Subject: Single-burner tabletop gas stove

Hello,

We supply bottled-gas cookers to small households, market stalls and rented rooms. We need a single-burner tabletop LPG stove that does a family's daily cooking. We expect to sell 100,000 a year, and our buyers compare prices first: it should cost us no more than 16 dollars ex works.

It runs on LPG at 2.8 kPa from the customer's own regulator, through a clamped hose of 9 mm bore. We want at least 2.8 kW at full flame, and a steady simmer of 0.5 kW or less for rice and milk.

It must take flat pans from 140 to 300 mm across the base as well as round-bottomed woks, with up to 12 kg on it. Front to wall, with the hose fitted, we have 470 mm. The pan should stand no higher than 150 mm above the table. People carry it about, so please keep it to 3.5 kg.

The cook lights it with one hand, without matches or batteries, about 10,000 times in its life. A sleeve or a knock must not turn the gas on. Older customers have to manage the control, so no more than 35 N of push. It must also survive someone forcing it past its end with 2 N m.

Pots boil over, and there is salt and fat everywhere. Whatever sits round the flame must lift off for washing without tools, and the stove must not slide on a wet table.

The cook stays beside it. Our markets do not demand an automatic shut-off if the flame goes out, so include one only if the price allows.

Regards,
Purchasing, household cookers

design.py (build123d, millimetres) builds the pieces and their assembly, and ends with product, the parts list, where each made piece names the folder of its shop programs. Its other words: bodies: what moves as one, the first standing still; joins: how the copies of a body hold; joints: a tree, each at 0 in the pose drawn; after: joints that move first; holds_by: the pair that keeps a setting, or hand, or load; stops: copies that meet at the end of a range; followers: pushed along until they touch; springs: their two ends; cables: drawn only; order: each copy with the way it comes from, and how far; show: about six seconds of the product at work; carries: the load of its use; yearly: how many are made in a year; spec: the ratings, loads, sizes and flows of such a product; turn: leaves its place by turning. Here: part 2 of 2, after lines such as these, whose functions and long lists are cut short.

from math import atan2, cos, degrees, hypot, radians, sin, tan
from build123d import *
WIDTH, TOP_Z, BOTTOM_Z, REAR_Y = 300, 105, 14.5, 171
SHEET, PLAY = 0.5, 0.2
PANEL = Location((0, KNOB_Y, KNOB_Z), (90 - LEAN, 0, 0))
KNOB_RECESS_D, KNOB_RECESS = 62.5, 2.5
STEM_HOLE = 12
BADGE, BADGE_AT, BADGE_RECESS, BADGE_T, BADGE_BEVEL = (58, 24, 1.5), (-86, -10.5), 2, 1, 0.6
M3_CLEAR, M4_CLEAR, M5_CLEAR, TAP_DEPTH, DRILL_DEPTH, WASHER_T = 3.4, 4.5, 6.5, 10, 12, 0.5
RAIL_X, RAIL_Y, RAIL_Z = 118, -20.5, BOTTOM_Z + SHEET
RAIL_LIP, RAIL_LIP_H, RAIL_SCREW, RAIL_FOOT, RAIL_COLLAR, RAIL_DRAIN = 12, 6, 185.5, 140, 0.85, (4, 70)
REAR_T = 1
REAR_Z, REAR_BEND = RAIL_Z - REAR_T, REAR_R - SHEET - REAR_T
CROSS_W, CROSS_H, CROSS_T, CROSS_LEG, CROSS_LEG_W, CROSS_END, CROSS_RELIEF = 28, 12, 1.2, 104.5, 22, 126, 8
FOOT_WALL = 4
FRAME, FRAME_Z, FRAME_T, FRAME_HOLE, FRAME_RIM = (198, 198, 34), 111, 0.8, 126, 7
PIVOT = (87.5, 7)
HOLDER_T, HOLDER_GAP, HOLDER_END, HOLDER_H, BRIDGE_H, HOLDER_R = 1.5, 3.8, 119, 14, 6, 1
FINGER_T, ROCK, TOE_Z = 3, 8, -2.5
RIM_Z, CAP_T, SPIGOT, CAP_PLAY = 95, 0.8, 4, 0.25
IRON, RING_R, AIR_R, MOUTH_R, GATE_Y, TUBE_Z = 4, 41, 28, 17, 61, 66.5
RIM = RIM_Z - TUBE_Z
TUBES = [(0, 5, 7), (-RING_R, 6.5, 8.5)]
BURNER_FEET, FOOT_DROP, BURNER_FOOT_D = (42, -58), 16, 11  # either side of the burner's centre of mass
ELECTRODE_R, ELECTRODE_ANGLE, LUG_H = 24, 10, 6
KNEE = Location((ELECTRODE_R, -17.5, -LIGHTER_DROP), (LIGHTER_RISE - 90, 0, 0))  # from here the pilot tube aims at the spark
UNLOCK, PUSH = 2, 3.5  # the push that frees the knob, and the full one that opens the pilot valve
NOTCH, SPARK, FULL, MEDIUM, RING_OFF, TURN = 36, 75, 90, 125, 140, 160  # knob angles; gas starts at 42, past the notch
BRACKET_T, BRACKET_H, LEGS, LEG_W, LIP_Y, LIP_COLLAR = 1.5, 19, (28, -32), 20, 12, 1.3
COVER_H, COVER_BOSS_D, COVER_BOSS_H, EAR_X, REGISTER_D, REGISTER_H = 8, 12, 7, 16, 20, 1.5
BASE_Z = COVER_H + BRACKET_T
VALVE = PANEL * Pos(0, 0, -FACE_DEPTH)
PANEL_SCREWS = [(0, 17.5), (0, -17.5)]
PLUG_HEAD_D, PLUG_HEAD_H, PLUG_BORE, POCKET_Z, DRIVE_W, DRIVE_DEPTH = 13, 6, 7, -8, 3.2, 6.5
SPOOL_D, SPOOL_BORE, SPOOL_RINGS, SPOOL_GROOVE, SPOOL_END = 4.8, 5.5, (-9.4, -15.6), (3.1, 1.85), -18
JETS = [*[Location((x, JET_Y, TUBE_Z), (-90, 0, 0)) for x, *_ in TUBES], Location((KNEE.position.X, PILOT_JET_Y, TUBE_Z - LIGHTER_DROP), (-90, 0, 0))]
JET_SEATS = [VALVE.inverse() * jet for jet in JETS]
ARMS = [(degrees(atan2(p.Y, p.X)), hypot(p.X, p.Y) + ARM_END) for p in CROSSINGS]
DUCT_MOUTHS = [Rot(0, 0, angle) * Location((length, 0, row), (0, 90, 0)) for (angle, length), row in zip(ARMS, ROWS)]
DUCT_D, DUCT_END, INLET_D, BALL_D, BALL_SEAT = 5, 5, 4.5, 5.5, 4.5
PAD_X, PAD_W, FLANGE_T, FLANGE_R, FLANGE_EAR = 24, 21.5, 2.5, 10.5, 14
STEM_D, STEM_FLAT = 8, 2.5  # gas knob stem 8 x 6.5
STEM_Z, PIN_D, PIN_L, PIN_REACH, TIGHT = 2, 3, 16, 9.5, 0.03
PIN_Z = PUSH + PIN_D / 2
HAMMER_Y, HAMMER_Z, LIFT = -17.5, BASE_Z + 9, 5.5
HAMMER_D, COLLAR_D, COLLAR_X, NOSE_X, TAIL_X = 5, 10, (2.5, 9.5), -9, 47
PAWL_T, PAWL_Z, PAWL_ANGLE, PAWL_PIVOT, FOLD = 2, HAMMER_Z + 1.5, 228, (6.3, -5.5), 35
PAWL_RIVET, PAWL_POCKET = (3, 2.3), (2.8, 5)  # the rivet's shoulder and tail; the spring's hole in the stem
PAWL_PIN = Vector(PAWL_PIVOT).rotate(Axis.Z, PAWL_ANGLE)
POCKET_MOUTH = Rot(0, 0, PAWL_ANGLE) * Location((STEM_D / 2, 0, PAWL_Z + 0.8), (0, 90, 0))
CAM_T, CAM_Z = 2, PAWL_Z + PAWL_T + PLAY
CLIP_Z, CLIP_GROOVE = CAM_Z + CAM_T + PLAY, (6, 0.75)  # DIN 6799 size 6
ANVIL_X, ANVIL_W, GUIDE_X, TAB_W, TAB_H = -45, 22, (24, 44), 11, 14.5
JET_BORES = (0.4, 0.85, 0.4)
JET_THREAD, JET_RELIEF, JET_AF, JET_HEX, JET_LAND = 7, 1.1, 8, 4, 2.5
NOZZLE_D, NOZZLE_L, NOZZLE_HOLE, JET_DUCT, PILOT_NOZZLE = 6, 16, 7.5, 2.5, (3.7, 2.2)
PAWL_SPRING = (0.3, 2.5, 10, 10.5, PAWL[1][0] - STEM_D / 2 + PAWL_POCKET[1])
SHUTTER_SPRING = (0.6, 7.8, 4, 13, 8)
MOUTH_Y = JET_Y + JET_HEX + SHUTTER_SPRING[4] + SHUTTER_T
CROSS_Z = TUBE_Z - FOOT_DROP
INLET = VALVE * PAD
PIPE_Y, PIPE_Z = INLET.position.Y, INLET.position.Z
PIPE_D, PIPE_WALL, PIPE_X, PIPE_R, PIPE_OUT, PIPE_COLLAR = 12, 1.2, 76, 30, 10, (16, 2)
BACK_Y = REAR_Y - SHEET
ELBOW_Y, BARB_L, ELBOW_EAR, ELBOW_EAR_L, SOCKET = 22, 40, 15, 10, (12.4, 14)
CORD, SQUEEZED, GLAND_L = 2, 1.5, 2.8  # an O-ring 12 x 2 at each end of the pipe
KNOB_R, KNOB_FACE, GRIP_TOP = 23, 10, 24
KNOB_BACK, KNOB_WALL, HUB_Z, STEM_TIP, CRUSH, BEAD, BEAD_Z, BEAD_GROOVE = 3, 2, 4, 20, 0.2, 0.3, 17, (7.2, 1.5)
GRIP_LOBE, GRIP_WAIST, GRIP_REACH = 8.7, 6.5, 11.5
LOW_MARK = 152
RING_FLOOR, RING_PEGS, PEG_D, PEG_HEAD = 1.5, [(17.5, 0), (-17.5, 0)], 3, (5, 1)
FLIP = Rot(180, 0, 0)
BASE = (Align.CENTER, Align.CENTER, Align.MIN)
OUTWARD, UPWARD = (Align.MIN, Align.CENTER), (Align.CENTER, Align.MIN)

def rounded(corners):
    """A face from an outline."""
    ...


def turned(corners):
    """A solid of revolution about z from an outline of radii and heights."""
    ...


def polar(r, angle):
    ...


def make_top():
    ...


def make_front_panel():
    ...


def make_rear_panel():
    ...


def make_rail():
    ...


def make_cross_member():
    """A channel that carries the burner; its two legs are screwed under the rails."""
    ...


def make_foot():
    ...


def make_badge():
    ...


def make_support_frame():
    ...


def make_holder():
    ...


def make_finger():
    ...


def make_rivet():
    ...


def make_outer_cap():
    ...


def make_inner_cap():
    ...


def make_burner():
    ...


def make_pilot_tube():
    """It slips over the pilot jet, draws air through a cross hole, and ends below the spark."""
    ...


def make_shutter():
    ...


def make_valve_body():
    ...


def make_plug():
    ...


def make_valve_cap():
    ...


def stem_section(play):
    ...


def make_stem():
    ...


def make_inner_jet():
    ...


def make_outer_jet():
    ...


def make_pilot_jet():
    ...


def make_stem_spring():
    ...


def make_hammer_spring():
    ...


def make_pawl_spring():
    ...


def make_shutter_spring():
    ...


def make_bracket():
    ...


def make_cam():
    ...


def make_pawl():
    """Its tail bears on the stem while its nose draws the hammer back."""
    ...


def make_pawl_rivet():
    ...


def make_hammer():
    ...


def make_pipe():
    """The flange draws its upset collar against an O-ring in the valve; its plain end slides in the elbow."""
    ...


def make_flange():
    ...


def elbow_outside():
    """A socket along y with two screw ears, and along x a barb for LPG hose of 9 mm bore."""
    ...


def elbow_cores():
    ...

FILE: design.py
def make_elbow():
    with BuildPart() as elbow:
        add(elbow_outside())
        for core in elbow_cores():
            add(core, mode=Mode.SUBTRACT)
        with Locations(Rot(90, 0, 0)):
            Hole(SOCKET[0] / 2, SOCKET[1])
            Hole(PIPE_D / 2 + SQUEEZED, GLAND_L)  # the rear panel closes this gland
            with GridLocations(2 * ELBOW_EAR, 0, 2, 1):  # M4
                Hole(2, ELBOW_EAR_L + 1)
    return elbow.part

# ---------------------------------------------------------------- knob

def grip(inset):
    """The waisted, arched grip bar, or the room so far inside it."""
    lobe, waist = GRIP_LOBE - inset, GRIP_WAIST - inset
    hollow = (waist**2 + GRIP_REACH**2 - lobe**2) / (2 * (lobe - waist))
    x, y = (waist + hollow) * lobe / (lobe + hollow), GRIP_REACH * hollow / (lobe + hollow)
    with BuildPart() as bar:
        with BuildSketch(Plane.XY.offset(KNOB_FACE - inset)):
            with BuildLine():
                for s in (1, -1):
                    ThreePointArc((s * x, -s * y), (s * waist, 0), (s * x, s * y))
                    ThreePointArc((s * x, s * y), (0, s * (GRIP_REACH + lobe)), (-s * x, s * y))
            make_face()
        extrude(amount=GRIP_TOP - KNOB_FACE + 1)
        draft(bar.faces().filter_by(GeomType.CYLINDER), Plane.XY.offset(KNOB_FACE), 6)
        with Locations((0, 0, GRIP_TOP - 80)):
            Cylinder(80 - inset, 40, rotation=(0, 90, 0), mode=Mode.INTERSECT)
        fillet(bar.faces().sort_by(Axis.Z)[-1].edges(), 2.5 - inset)
    return bar.part


def make_knob():
    with BuildPart() as hub:
        with BuildSketch(Plane.XY.offset(GRIP_TOP)):
            add(stem_section(3))
        extrude(amount=HUB_Z - GRIP_TOP, taper=1.2)
    with BuildPart() as knob:
        add(turned([(0, KNOB_FACE), (KNOB_R - 0.1, KNOB_FACE, 1.2), (KNOB_R + 0.1, KNOB_BACK), (KNOB_R - KNOB_WALL + 0.1, KNOB_BACK),
                    (KNOB_R - KNOB_WALL - 0.1, KNOB_FACE - KNOB_WALL, 0.5), (0, KNOB_FACE - KNOB_WALL)]))
        add(grip(0))
        fillet(knob.faces().filter_by(Plane.XY).sort_by(Axis.Z)[-1].inner_wires()[0].edges(), 1.2)
        add(grip(KNOB_WALL) - hub.part, mode=Mode.SUBTRACT)
        add(hub.part.split(Plane.XY.offset(KNOB_FACE), Keep.BOTTOM))
        with BuildSketch(Plane.XY.offset(HUB_Z)):  # the whole flat and the round opposite it carry the torque; the flanks are relieved
            add(stem_section(0.4))
            with Locations((0, -0.4)):
                Rectangle(2 * STEM_D, 2 * STEM_FLAT, mode=Mode.INTERSECT)
        extrude(amount=STEM_TIP - HUB_Z, taper=1, mode=Mode.SUBTRACT)
        with BuildSketch(Plane.XY.offset(HUB_Z)):  # drafted at the mouth, straight where it grips
            add(stem_section(0.06))
        extrude(amount=STEM_TIP - HUB_Z, taper=0.55, mode=Mode.SUBTRACT)
        extrude(stem_section(-TIGHT), amount=STEM_TIP, mode=Mode.SUBTRACT)
        with Locations((0, CRUSH - STEM_D / 2, BEAD_Z)):  # crush rib, which takes up the moulding's scatter
            Cylinder(0.4, 5, align=(Align.CENTER, Align.MAX, Align.MAX))
        with Locations((0, BEAD - STEM_D / 2, BEAD_Z)):  # bead in the stem's groove, round so that a firm pull frees the knob
            Cylinder(1, 2, rotation=(0, 90, 0), align=(Align.CENTER, Align.MAX, Align.CENTER))
        with BuildSketch(Plane.XY.offset(STEM_TIP)):
            add(stem_section(-0.6))
        extrude(amount=GRIP_TOP - KNOB_WALL - STEM_TIP, taper=1, mode=Mode.SUBTRACT)
        with BuildSketch(Location((0, 11, GRIP_TOP - 1.8), (-8, 0, 0))):  # pointer
            SlotOverall(8.5, 3.2, rotation=90)
        extrude(amount=3, dir=(0, 0, 1), mode=Mode.SUBTRACT)
    return knob.part


def ring_on_pegs(end):
    """The ring, with two pegs that pass through the panel and finish in that outline."""
    low, floor = -KNOB_RECESS, RING_FLOOR - KNOB_RECESS
    body = turned([(STEM_HOLE / 2, low), (24.9, low), (25.1, 0.5), (26.3, 0.5), (26.7, low), (28.1, low), (28, 1), (24.8, 6, 0.4), (KNOB_R + 0.7, 6, 0.4),
                   (KNOB_R + 0.5, floor, 0.3), (STEM_HOLE / 2, floor)])
    with BuildPart() as mark:  # the low flame's symbol as an engraved tick
        with BuildSketch(Plane.XY.offset(1).rotated((0, 0, 90 + LOW_MARK))):
            add(rounded([(25, -1.5, 0.7), (27.8, -1.5, 0.7), (26.4, 2.5, 0.3)]))
        extrude(amount=6)
        add(body.moved(Pos(0, 0, -0.5)), mode=Mode.SUBTRACT)
    with BuildPart() as ring:
        add(body)
        add(mark.part, mode=Mode.SUBTRACT)
        with Locations(PANEL_SCREWS):  # the heads of the valve's screws stand clear in these
            Hole(3.75)
        with Locations((0, 0, low - SHEET)), Locations(RING_PEGS):
            add(turned([(0, SHEET), (PEG_D / 2, SHEET), *end]))
    return ring.part


def make_ring():
    d, height = PEG_HEAD
    return ring_on_pegs([(PEG_D / 2, 0), (d / 2, 0), (d / 2, -height, 0.6), (0, -height)])


# ---------------------------------------------------------------- bought parts

def make_screw(d, length, head_d, head_h):
    return turned([(0, -length), (d / 2, -length), (d / 2, 0), (head_d / 2, 0), (head_d / 2, head_h, head_h / 2), (0, head_h)])


def make_o_ring(bore, cord):
    return Torus((bore + cord) / 2, cord / 2)


def make_washer(bore, d, t):
    return turned([(bore / 2, 0), (d / 2, 0), (d / 2, t), (bore / 2, t)])


def make_clip():
    with BuildPart() as clip:
        with BuildSketch():
            Circle(6)
            Circle(CLIP_GROOVE[0] / 2, mode=Mode.SUBTRACT)
            Rectangle(5.2, 7, align=UPWARD, mode=Mode.SUBTRACT)
        extrude(amount=0.7)
    return clip.part


def make_piezo():
    """Crystal cartridge: an earthed M4 anvil at z = 0, the impact pad at the far end, the terminal at the side."""
    length = NOSE_X - ANVIL_X
    with BuildPart() as piezo:
        add(turned([(0, 7), (2, 7), (2, 0), (5, 0), (5, length - 2), (2.5, length - 2), (2.5, length), (0, length)]))
        with Locations(Location((0, 0, length / 2), (-90, 0, 0))):
            Cylinder(2, 8, align=BASE)
    return piezo.part


def make_electrode():
    tip = RIM + IRON / 2 - SPIGOT + 0.5
    with BuildPart() as electrode:
        add(turned([(0, -10), (1.5, -10), (1.5, 0), (3, 0), (3, LUG_H), (2.3, LUG_H), (2.3, tip - 2), (0.6, tip - 2), (0.6, tip), (0, tip)]))
        with BuildSketch():
            RegularPolygon(4, 6, major_radius=False)
        extrude(amount=-3)
    return electrode.part


CORNERS = [Location((0, 0, FRAME_Z), (0, 0, 45 + 90 * k)) for k in range(4)]
SHUTTERS = [Location((x, MOUTH_Y, TUBE_Z), (90, 0, 0)) for x, *_ in TUBES]
STRIKER = VALVE * Location((0, HAMMER_Y, HAMMER_Z), (0, 90, 0))
FEET = [Pos(x, RAIL_Y + y, 0) for y in (-RAIL_FOOT, RAIL_FOOT) for x in (-RAIL_X, RAIL_X)]
ELECTRODE = Pos(*polar(ELECTRODE_R, ELECTRODE_ANGLE), TUBE_Z - IRON / 2)
BODY_SEATS = [Pos(x, RAIL_Y + y, z) for y, z in ((-RAIL_SCREW, BOTTOM_Z), (RAIL_SCREW, REAR_Z), (0, RAIL_Z - CROSS_T)) for x in (-RAIL_X, RAIL_X)]
BURNER_SEATS = [Pos(x, RAIL_Y, CROSS_Z - CROSS_T) * FLIP for x in BURNER_FEET]
ELBOW = Pos(PIPE_X, BACK_Y, PIPE_Z)
ELBOW_SEATS = [ELBOW * Location((x, -REAR_T, 0), (90, 0, 0)) for x in (-ELBOW_EAR, ELBOW_EAR)]
PIPE_RINGS = [INLET * Pos(0, 0, -PIPE_COLLAR[1] - SQUEEZED / 2), ELBOW * Location((0, GLAND_L / 2, 0), (90, 0, 0))]
PAWL_SEAT = VALVE * POCKET_MOUTH * Pos(0, 0, -PAWL_POCKET[1])
VALVE_SEATS = [VALVE * Pos(x, 0, BASE_Z) for x in (-EAR_X, EAR_X)]
FLANGE_SEATS = [INLET * Pos(0, y, FLANGE_T) for y in (-FLANGE_EAR, FLANGE_EAR)]
PIEZO_SEAT = STRIKER * Pos(0, 0, ANVIL_X - BRACKET_T) * FLIP
ON_WASHER = Pos(0, 0, WASHER_T)

if __name__ == "__main__":
    rail, foot, holder, finger, rivet = make_rail(), make_foot(), make_holder(), make_finger(), make_rivet()

    shutter, shutter_spring = make_shutter(), make_shutter_spring()
    assembly = Compound(children=[
        Location() * make_top(),  # Top-1
        Location() * make_front_panel(),  # Front panel-1
        Pos(0, BACK_Y, 0) * make_rear_panel(),  # Rear panel-1
        *[Location((x, RAIL_Y, RAIL_Z), (0, 0, turn)) * rail for x, turn in ((-RAIL_X, 180), (RAIL_X, 0))],  # Rail
        Pos(0, RAIL_Y, CROSS_Z) * make_cross_member(),  # Cross member-1
        *[place * foot for place in FEET],  # Foot
        *[place * Pos(0, 0, RAIL_Z - FOOT_WALL) * FLIP * make_screw(3.5, 9.5, 6.6, 2.9) for place in FEET],  # Foot screw
        *[place * FLIP * make_screw(3.5, 6.5, 6.6, 2.9) for place in BODY_SEATS],  # Body screw
        PANEL * Pos(*BADGE_AT, -BADGE_RECESS) * make_badge(),  # Badge-1
        Pos(0, 0, FRAME_Z) * make_support_frame(),  # Support frame-1
        *[place * holder for place in CORNERS],  # Holder
        *[place * finger for place in CORNERS],  # Finger
        *[place * Location((PIVOT[0], HOLDER_GAP / 2 + HOLDER_T, PIVOT[1]), (90, 0, 0)) * rivet for place in CORNERS],  # Rivet
        Pos(0, 0, TUBE_Z) * make_burner(),  # Burner-1
        *[place * make_washer(5.3, 10, WASHER_T) for place in BURNER_SEATS],  # Burner washer
        *[place * ON_WASHER * make_screw(5, 10, 9.5, 3.7) for place in BURNER_SEATS],  # Burner screw
        Pos(0, 0, TUBE_Z) * make_pilot_tube(),  # Pilot tube-1
        Pos(0, 0, RIM_Z) * make_outer_cap(),  # Outer cap-1
        Pos(0, 0, RIM_Z) * make_inner_cap(),  # Inner cap-1
        ELECTRODE * make_electrode(),  # Electrode-1
        *[place * shutter for place in SHUTTERS],  # Shutter
        *[place * Pos(0, 0, JET_HEX) * shutter_spring for place in JETS[:2]],  # Shutter spring
        JETS[0] * make_inner_jet(),  # Inner jet-1
        JETS[1] * make_outer_jet(),  # Outer jet-1
        JETS[2] * make_pilot_jet(),  # Pilot jet-1
        VALVE * make_valve_body(),  # Valve body-1
        *[VALVE * mouth * Pos(0, 0, -BALL_SEAT / 2) * Sphere(BALL_D / 2) for mouth in DUCT_MOUTHS],  # Sealing ball
        VALVE * make_plug(),  # Plug-1
        VALVE * Pos(0, 0, POCKET_Z) * make_stem_spring(),  # Stem spring-1
        VALVE * make_stem(),  # Stem-1
        *[VALVE * Pos(0, 0, z) * make_o_ring(3, 1.5) for z in SPOOL_RINGS],  # Spool ring

        VALVE * Location((0, PIN_REACH, PIN_Z), (90, 0, 0)) * Cylinder(PIN_D / 2, PIN_L, align=BASE),  # Cross pin-1
        VALVE * make_valve_cap(),  # Valve cap-1
        VALVE * Pos(0, 0, BASE_Z) * make_bracket(),  # Bracket-1
        *[place * make_washer(4.3, 9, WASHER_T) for place in (*VALVE_SEATS, *FLANGE_SEATS, PIEZO_SEAT, *ELBOW_SEATS)],  # Spring washer
        *[place * ON_WASHER * make_screw(4, 20, 8, 3.1) for place in VALVE_SEATS],  # Valve screw
        VALVE * Pos(0, 0, CAM_Z) * make_cam(),  # Cam-1
        VALVE * Location((0, 0, PAWL_Z), (0, 0, PAWL_ANGLE)) * make_pawl(),  # Pawl-1
        VALVE * Pos(PAWL_PIN.X, PAWL_PIN.Y, PAWL_Z) * make_pawl_rivet(),  # Pawl rivet-1
        PAWL_SEAT * make_pawl_spring(),  # Pawl spring-1
        VALVE * Pos(0, 0, CLIP_Z) * make_clip(),  # Clip-1
        STRIKER * make_hammer(),  # Hammer-1
        STRIKER * Pos(0, 0, COLLAR_X[1]) * make_hammer_spring(),  # Hammer spring-1
        STRIKER * Pos(0, 0, ANVIL_X) * make_piezo(),  # Piezo-1
        PIEZO_SEAT * ON_WASHER * make_screw(4, 8, 8, 3.1),  # Piezo screw-1
        Pos(0, 0, PIPE_Z) * make_pipe(),  # Pipe-1
        INLET * make_flange(),  # Flange-1
        *[place * make_o_ring(PIPE_D, CORD) for place in PIPE_RINGS],  # O-ring
        *[place * ON_WASHER * make_screw(4, 10, 8, 3.1) for place in FLANGE_SEATS],  # Flange screw
        ELBOW * make_elbow(),  # Elbow-1
        *[place * ON_WASHER * make_screw(4, 10, 8, 3.1) for place in ELBOW_SEATS],  # Elbow screw
        PANEL * make_ring(),  # Ring-1
        *[PANEL * Pos(x, y, -KNOB_RECESS) * make_screw(3, 5, 5.6, 2.4) for x, y in PANEL_SCREWS],  # Panel screw
        PANEL * make_knob(),  # Knob-1
    ])


def at(place, x=0, y=0, z=0):
    return list((place * Pos(x, y, z)).position)


def way(place, x=0, y=0, z=0):
    return list((place * Pos(x, y, z)).position - place.position)


def copies(name, count):
    return [f"{name}-{k + 1}" for k in range(count)]


def put(names, direction, travel):
    return {"put": [names] if isinstance(names, str) else names, "from": direction, "travel": travel}


def thread(male, d, pitch, start, end):
    return {"male": male, "d": d, "pitch": pitch, "from": start, "to": end}


UP, DOWN, FRONT, BACK, RIGHT, LEFT = [0, 0, 1], [0, 0, -1], [0, -1, 0], [0, 1, 0], [1, 0, 0], [-1, 0, 0]
OUT = way(PANEL, z=1)
MADE = [
    ("stainless steel 430", "polished stainless steel", ["Top", "Front panel", "Rear panel", "Rail", "Cross member"]),
    ("steel DC01", "black enamel", ["Support frame", "Holder", "Finger"]),
    ("steel DC01", "zinc steel", ["Shutter", "Cam", "Pawl", "Flange"]),
    ("structural steel S355", "zinc steel", ["Bracket"]),  # cold-forming strip S355MC
    ("mild steel S235", "zinc steel", ["Pipe"]),
    ("cold-heading steel C10C", "zinc steel", ["Hammer"]),
    ("stainless steel 304", "stainless steel", ["Rivet", "Pawl rivet", "Pilot tube"]),
    ("stainless steel 304", "stainless steel", ["Stem spring", "Hammer spring", "Pawl spring", "Shutter spring"]),
    ("cast iron", "dark grey paint", ["Burner"]),
    ("brass C260", "brass", ["Outer cap", "Inner cap"]),
    ("brass C360", "brass", ["Plug", "Stem", "Inner jet", "Outer jet", "Pilot jet"]),
    ("aluminium A380", "aluminium", ["Valve body"]),
    ("aluminium 5052-H32", "aluminium", ["Badge"]),
    ("zinc", "zinc", ["Valve cap", "Elbow"]),
    ("ABS", "black plastic", ["Knob", "Ring"]),
    ("TPE", "black plastic", ["Foot"]),
]
pieces = {name: {"folder": name.lower().replace(" ", "_"), "material": material, "finish": finish} for material, finish, names in MADE for name in names}
for name in ("Rivet", "Pawl rivet", "Valve body", "Ring", "Pipe"):
    pieces[name]["set"] = True
for name in ("Inner jet", "Outer jet", "Pilot jet"):
    pieces[name]["threads"] = [thread(True, 5, 0.5, [0, 0, -JET_RELIEF], [0, 0, -JET_THREAD])]
pieces["Valve body"]["threads"] = [thread(False, 5, 0.5, at(seat), at(seat, z=-JET_THREAD - 1)) for seat in JET_SEATS]
# For each jet: the settings at which its gas flows, and at which it is shut.
FLOWS = [({"turn": TURN}, {"turn": 0}), ({"turn": FULL}, {"turn": TURN}), ({"turn": SPARK, "push": PUSH}, {"turn": SPARK, "push": UNLOCK})]

product = {
    "name": "Single-burner gas stove",
    "yearly": 100000,
    "pieces": {
        **pieces,
        "Foot screw": {"bought": "TAPPING 3.5x9.5"},
        "Body screw": {"bought": "TAPPING 3.5x6.5"},
        "Panel screw": {"bought": "ISO7045 M3x5"},  # with a thread-locking patch
        "Burner screw": {"bought": "ISO7045 M5x10"},
        "Valve screw": {"bought": "ISO7045 M4x20"},
        "Flange screw": {"bought": "ISO7045 M4x10"},
        "Elbow screw": {"bought": "ISO7045 M4x10"},
        "Piezo screw": {"bought": "ISO7045 M4x8"},
        "Spring washer": {"bought": "DIN137 M4", "finish": "zinc steel"},
        "Burner washer": {"bought": "DIN137 M5", "finish": "zinc steel"},
        "Cross pin": {"bought": "hardened dowel pin ISO 8734, 3 x 16", "finish": "steel", "material": "bearing steel 100Cr6", "grams": 0.9},
        "Clip": {"bought": "DIN6799 6"},
        "Sealing ball": {"bought": "BALL 5.5"},
        "O-ring": {"bought": "ORING 12x2", "material": "rubber NBR"},
        "Spool ring": {"bought": "ORING 3x1.5", "material": "rubber NBR"},
        "Piezo": {"bought": "piezo igniter cartridge 15 kV, 10 x 36, earthed through its anvil", "finish": "white plastic", "material": "ceramic", "grams": 13,
                  "threads": [thread(False, 4, 0.7, [0, 0, 0], [0, 0, 7])]},
        "Electrode": {"bought": "ceramic spark electrode M6", "finish": "white plastic", "material": "ceramic", "grams": 5,
                      "threads": [thread(True, 6, 1, [0, 0, 0], [0, 0, LUG_H])]},
    },
    "bodies": {
        "frame": ["Top-1"],
        "plug": ["Plug-1"],
        "stem": ["Stem-1", "Cross pin-1", "Cam-1", "Pawl rivet-1", "Clip-1", "Knob-1", *copies("Spool ring", 2)],
        "pawl": ["Pawl-1"],
        "hammer": ["Hammer-1"],
        **{f"shutter {k}": [f"Shutter-{k}"] for k in (1, 2)},
        **{f"finger {k}": [f"Finger-{k}"] for k in (1, 2, 3, 4)},
    },
    "joins": [
        *[[name, "Top-1", "weld"] for name in ("Front panel-1", "Rear panel-1", "Rail-1", "Rail-2")],  # spot welds
        *[[name, "Support frame-1", "weld"] for name in copies("Holder", 4)],  # TIG, before enamelling
        *[[f"Rivet-{k}", f"Holder-{k}", "stake"] for k in (1, 2, 3, 4)],
        *[[name, "Valve body-1", "press"] for name in copies("Sealing ball", 3)],
        *[["Valve body-1", name, "stake"] for name in copies("Sealing ball", 3)],
        ["Pawl rivet-1", "Cam-1", "stake"],
        ["Ring-1", "Front panel-1", "stake"],
        ["Pipe-1", "Flange-1", "stake"],
        ["Pilot tube-1", "Burner-1", "press"],  # a light fit; the jet's nozzle and the cross member keep it from backing out
        ["Cross pin-1", "Stem-1", "press"],
        ["Knob-1", "Stem-1", "press"],
        ["Knob-1", "Stem-1", "snap"],  # a detent: the knob pulls off to bare the panel screws
        ["Badge-1", "Front panel-1", "glue"],
        ["Support frame-1", "Top-1", "rests"],
        ["Outer cap-1", "Burner-1", "rests"],
        ["Inner cap-1", "Burner-1", "rests"],
    ],
    "joints": [
        # The push is needed only to leave the notch; up to NOTCH and from FULL on the knob also turns while out
        {"name": "turn", "type": "hinge", "on": "frame", "moves": "plug", "at": at(VALVE), "axis": OUT, "range": [0, TURN],
         "after": {"push": PUSH}, "holds_by": ["Plug-1", "Valve body-1"]},  # the stem spring presses the plug into its cone
        {"name": "push", "type": "slide", "on": "plug", "moves": "stem", "at": at(VALVE), "axis": way(VALVE, z=-1), "range": [0, PUSH]},
        {"name": "fold", "type": "hinge", "on": "stem", "moves": "pawl", "at": at(VALVE, PAWL_PIN.X, PAWL_PIN.Y, PAWL_Z), "axis": OUT, "range": [0, FOLD]},
        # The lift ends where the pawl slips off the collar, with no stop
        {"name": "strike", "type": "slide", "on": "frame", "moves": "hammer", "at": at(STRIKER, z=GUIDE_X[0]), "axis": RIGHT, "range": [0, LIFT]},
        *[{"name": f"air {k}", "type": "hinge", "on": "frame", "moves": f"shutter {k}", "at": at(place), "axis": BACK,
           "holds_by": [f"Shutter-{k}", "Burner-1"]} for k, place in enumerate(SHUTTERS, 1)],
        *[{"name": f"rock {k}", "type": "hinge", "on": "frame", "moves": f"finger {k}", "at": at(place, PIVOT[0], 0, PIVOT[1]),
           "axis": way(place, y=-1), "range": [0, ROCK]} for k, place in enumerate(CORNERS, 1)],
    ],
    "stops": [
        {"joint": "turn", "at": 0, "between": ["Cross pin-1", "Valve cap-1"]},
        {"joint": "turn", "at": TURN, "between": ["Cross pin-1", "Valve cap-1"]},
        {"joint": "push", "at": 0, "between": ["Cross pin-1", "Valve cap-1"]},
        {"joint": "push", "at": PUSH, "between": ["Cross pin-1", "Valve body-1"]},
        *[{"joint": "fold", "at": angle, "between": ["Pawl-1", "Stem-1"]} for angle in (0, FOLD)],
        {"joint": "strike", "at": 0, "between": ["Hammer-1", "Piezo-1"]},
        *[{"joint": f"rock {k}", "at": angle, "between": [f"Finger-{k}", other]}
          for k in (1, 2, 3, 4) for angle, other in ((0, f"Holder-{k}"), (ROCK, "Support frame-1"))],
    ],
    "followers": [{"joint": "strike", "between": ["Hammer-1", "Pawl-1"], "toward": -1}],
    "springs": [
        {"copy": "Stem spring-1", "from": ["plug", at(VALVE, z=POCKET_Z)], "to": ["stem", at(VALVE, z=STEM_Z)]},
        {"copy": "Pawl spring-1", "from": ["stem", at(PAWL_SEAT)], "to": ["pawl", at(PAWL_SEAT, z=PAWL_SPRING[4])]},
        {"copy": "Hammer spring-1", "from": ["hammer", at(STRIKER, z=COLLAR_X[1])], "to": ["frame", at(STRIKER, z=GUIDE_X[0])]},
        *[{"copy": f"Shutter spring-{k}", "from": ["frame", at(place, z=JET_HEX)], "to": [f"shutter {k}", at(place, z=JET_HEX + SHUTTER_SPRING[4])]}
          for k, place in enumerate(JETS[:2], 1)],
    ],
    "cables": [{"d": 2.5, "finish": "white silicone", "through": [  # ignition lead, potted in the piezo and laid over the cross member; the return is burner, body and bracket
        ["frame", at(STRIKER, 0, 8, (ANVIL_X + NOSE_X) / 2), way(STRIKER, y=1)], ["frame", [-29, -172, 56], BACK], ["frame", [-24, -130, 40], BACK],
        *[["frame", [-RING_R / 2, RAIL_Y + side * CROSS_W / 2, CROSS_Z + 1.5], BACK] for side in (-1, 1)],
        ["frame", at(ELECTRODE, -14, 3, -21), RIGHT], ["frame", at(ELECTRODE, z=-10), UP]]}],
    "order": [
        {"put": ["Top-1"]},
        put("Rear panel-1", DOWN, 90),
        put(copies("Rail", 2), FRONT, 400),
        put("Front panel-1", FRONT, 80),
        put([*copies("Body screw", 4), *copies("Foot", 4)], DOWN, 20),
        put(copies("Foot screw", 4), DOWN, 30),
        put("Ring-1", OUT, 20),
        {"group": "inlet", "steps": [{"put": ["Elbow-1"]}, put("O-ring-2", FRONT, 10)]},
        put("@inlet", BACK, 20),
        put(["Spring washer-6", "Spring washer-7"], FRONT, 20),
        {"put": copies("Elbow screw", 2), "path": [[0, -25, 0], [0, 0, -40]]},
        {"group": "stem", "steps": [{"put": ["Stem-1"]}, put("Cross pin-1", way(VALVE, y=1), 20), put(copies("Spool ring", 2), way(VALVE, z=-1), 15)]},
        {"group": "cam", "steps": [{"put": ["Cam-1"]}, put("Pawl-1", way(VALVE, z=-1), 10), put("Pawl rivet-1", way(VALVE, z=-1), 10)]},
        {"group": "hammer", "steps": [{"put": ["Hammer-1"]}, put("Hammer spring-1", RIGHT, 45)]},
        {"group": "igniter", "steps": [
            {"put": ["Bracket-1"]},
            {"put": ["@hammer"], "path": [[GUIDE_X[0] - TAIL_X - 0.5, 0, 0], way(VALVE, y=20), [80, 0, 0]]},
            {"put": ["Piezo-1"], "path": [way(VALVE, y=20), way(VALVE, z=30)]},
            put("Spring washer-5", LEFT, 15),
            put("Piezo screw-1", LEFT, 15)]},
        {"group": "valve", "steps": [
            {"put": ["Valve body-1"]},
            *[put(f"Sealing ball-{k}", way(VALVE, *polar(1, angle)), 10) for k, (angle, _) in enumerate(ARMS, 1)],
            put(["Inner jet-1", "Outer jet-1", "Pilot jet-1"], BACK, 15),  # with thread sealant
            put("Plug-1", OUT, 40),  # greased
            put("Stem spring-1", OUT, 25),
            put("@stem", OUT, 30),
            put("Valve cap-1", OUT, 55),
            put("@igniter", OUT, 50),
            put(copies("Spring washer", 2), OUT, 45),
            put(copies("Valve screw", 2), OUT, 45),
            put("Pawl spring-1", way(PAWL_SEAT, z=1), 6),
            put("@cam", OUT, 35),
            {"put": ["Clip-1"], "path": [way(VALVE, y=-11), [-70, 0, 0]]},
            put("O-ring-1", RIGHT, 10),
            put(copies("Shutter spring", 2), BACK, 25),
            put(copies("Shutter", 2), BACK, 20)]},
        {"put": ["@valve"], "path": [way(PANEL, z=-26), [0, 0, -110]]},
        put(copies("Panel screw", 2), OUT, 30),
        {"group": "burner", "steps": [
            {"put": ["Burner-1"]},
            put("Electrode-1", DOWN, 50),
            put("Pilot tube-1", way(KNEE, z=-1), 35),
            put("Cross member-1", DOWN, 20),
            put(copies("Burner washer", 2), DOWN, 20),
            put(copies("Burner screw", 2), DOWN, 20)]},
        {"put": ["@burner"], "path": [[0, 12, 0], [0, 0, -110]]},  # slid over the nozzles, then screwed tight where it stands free of them
        put(["Body screw-5", "Body screw-6"], DOWN, 20),
        {"group": "pipe", "steps": [{"put": ["Pipe-1"]}, put("Flange-1", LEFT, 15)]},
        {"put": ["@pipe"], "turn": {"at": at(ELBOW, y=3), "axis": UP, "angle": 0.5}, "path": [[0, -25, 0], [0, 0, -60]]},
        put(["Spring washer-3", "Spring washer-4"], RIGHT, 15),
        put(copies("Flange screw", 2), RIGHT, 15),
        put(["Knob-1", "Badge-1"], OUT, 25),
        put(["Outer cap-1", "Inner cap-1"], UP, 40),
        {"group": "support", "steps": [
            {"put": ["Support frame-1"]}, put(copies("Holder", 4), UP, 20), put(copies("Finger", 4), UP, 30),
            *[put(f"Rivet-{k}", way(place, y=1), 15) for k, place in enumerate(CORNERS, 1)]]},
        put("@support", UP, 40),
    ],
    "show": [
        {"move": {"push": PUSH}, "seconds": 0.4},
        {"move": {"turn": FULL}, "seconds": 1.2},
        {"move": {"push": 0}, "seconds": 0.3},
        {"move": {"turn": MEDIUM, **{f"rock {k}": ROCK for k in (1, 2, 3, 4)}}, "seconds": 0.9},
        {"move": {"turn": RING_OFF - 8, "push": 1}, "seconds": 0.2},
        {"move": {"turn": RING_OFF + 8}, "seconds": 0.2},
        {"move": {"turn": TURN, "push": 0}, "seconds": 0.6},
        {"move": {"push": PUSH, **{f"rock {k}": 0 for k in (1, 2, 3, 4)}}, "seconds": 0.5},
        {"move": {"turn": SPARK + 5}, "seconds": 0.8},
        {"move": {"turn": SPARK - 12, "fold": 22}, "seconds": 0.2},
        {"move": {"turn": SPARK - 27, "fold": 28}, "seconds": 0.2},
        {"move": {"turn": 0, "fold": 0}, "seconds": 0.5},
        {"move": {"push": 0}, "seconds": 0.3},
    ],
    "carries": [{"on": copies("Finger", 4), "newtons": 150}],
    "spec": {
        "size": [WIDTH, 425, 135],
        "loads": [{"joint": "turn", "newton_metres": 2},  # a hand against the lock or the end stop
                  {"on": "Knob-1", "newtons": 100, "way": way(PANEL, z=-1), "at": at(PANEL, z=GRIP_TOP)}],
        "hot": {"Burner-1": 200, "Outer cap-1": 300, "Inner cap-1": 300},
        "flows": [{"of": "LPG gas", "bar": 0.028, "in": [PIPE_X + BARB_L - 2, BACK_Y + ELBOW_Y, PIPE_Z], "out": at(place, z=JET_HEX + NOZZLE_L - 0.5),
                   "open": flows, "shut": shut, "bore": bore} for place, bore, (flows, shut) in zip(JETS, JET_BORES, FLOWS)],
    },
}
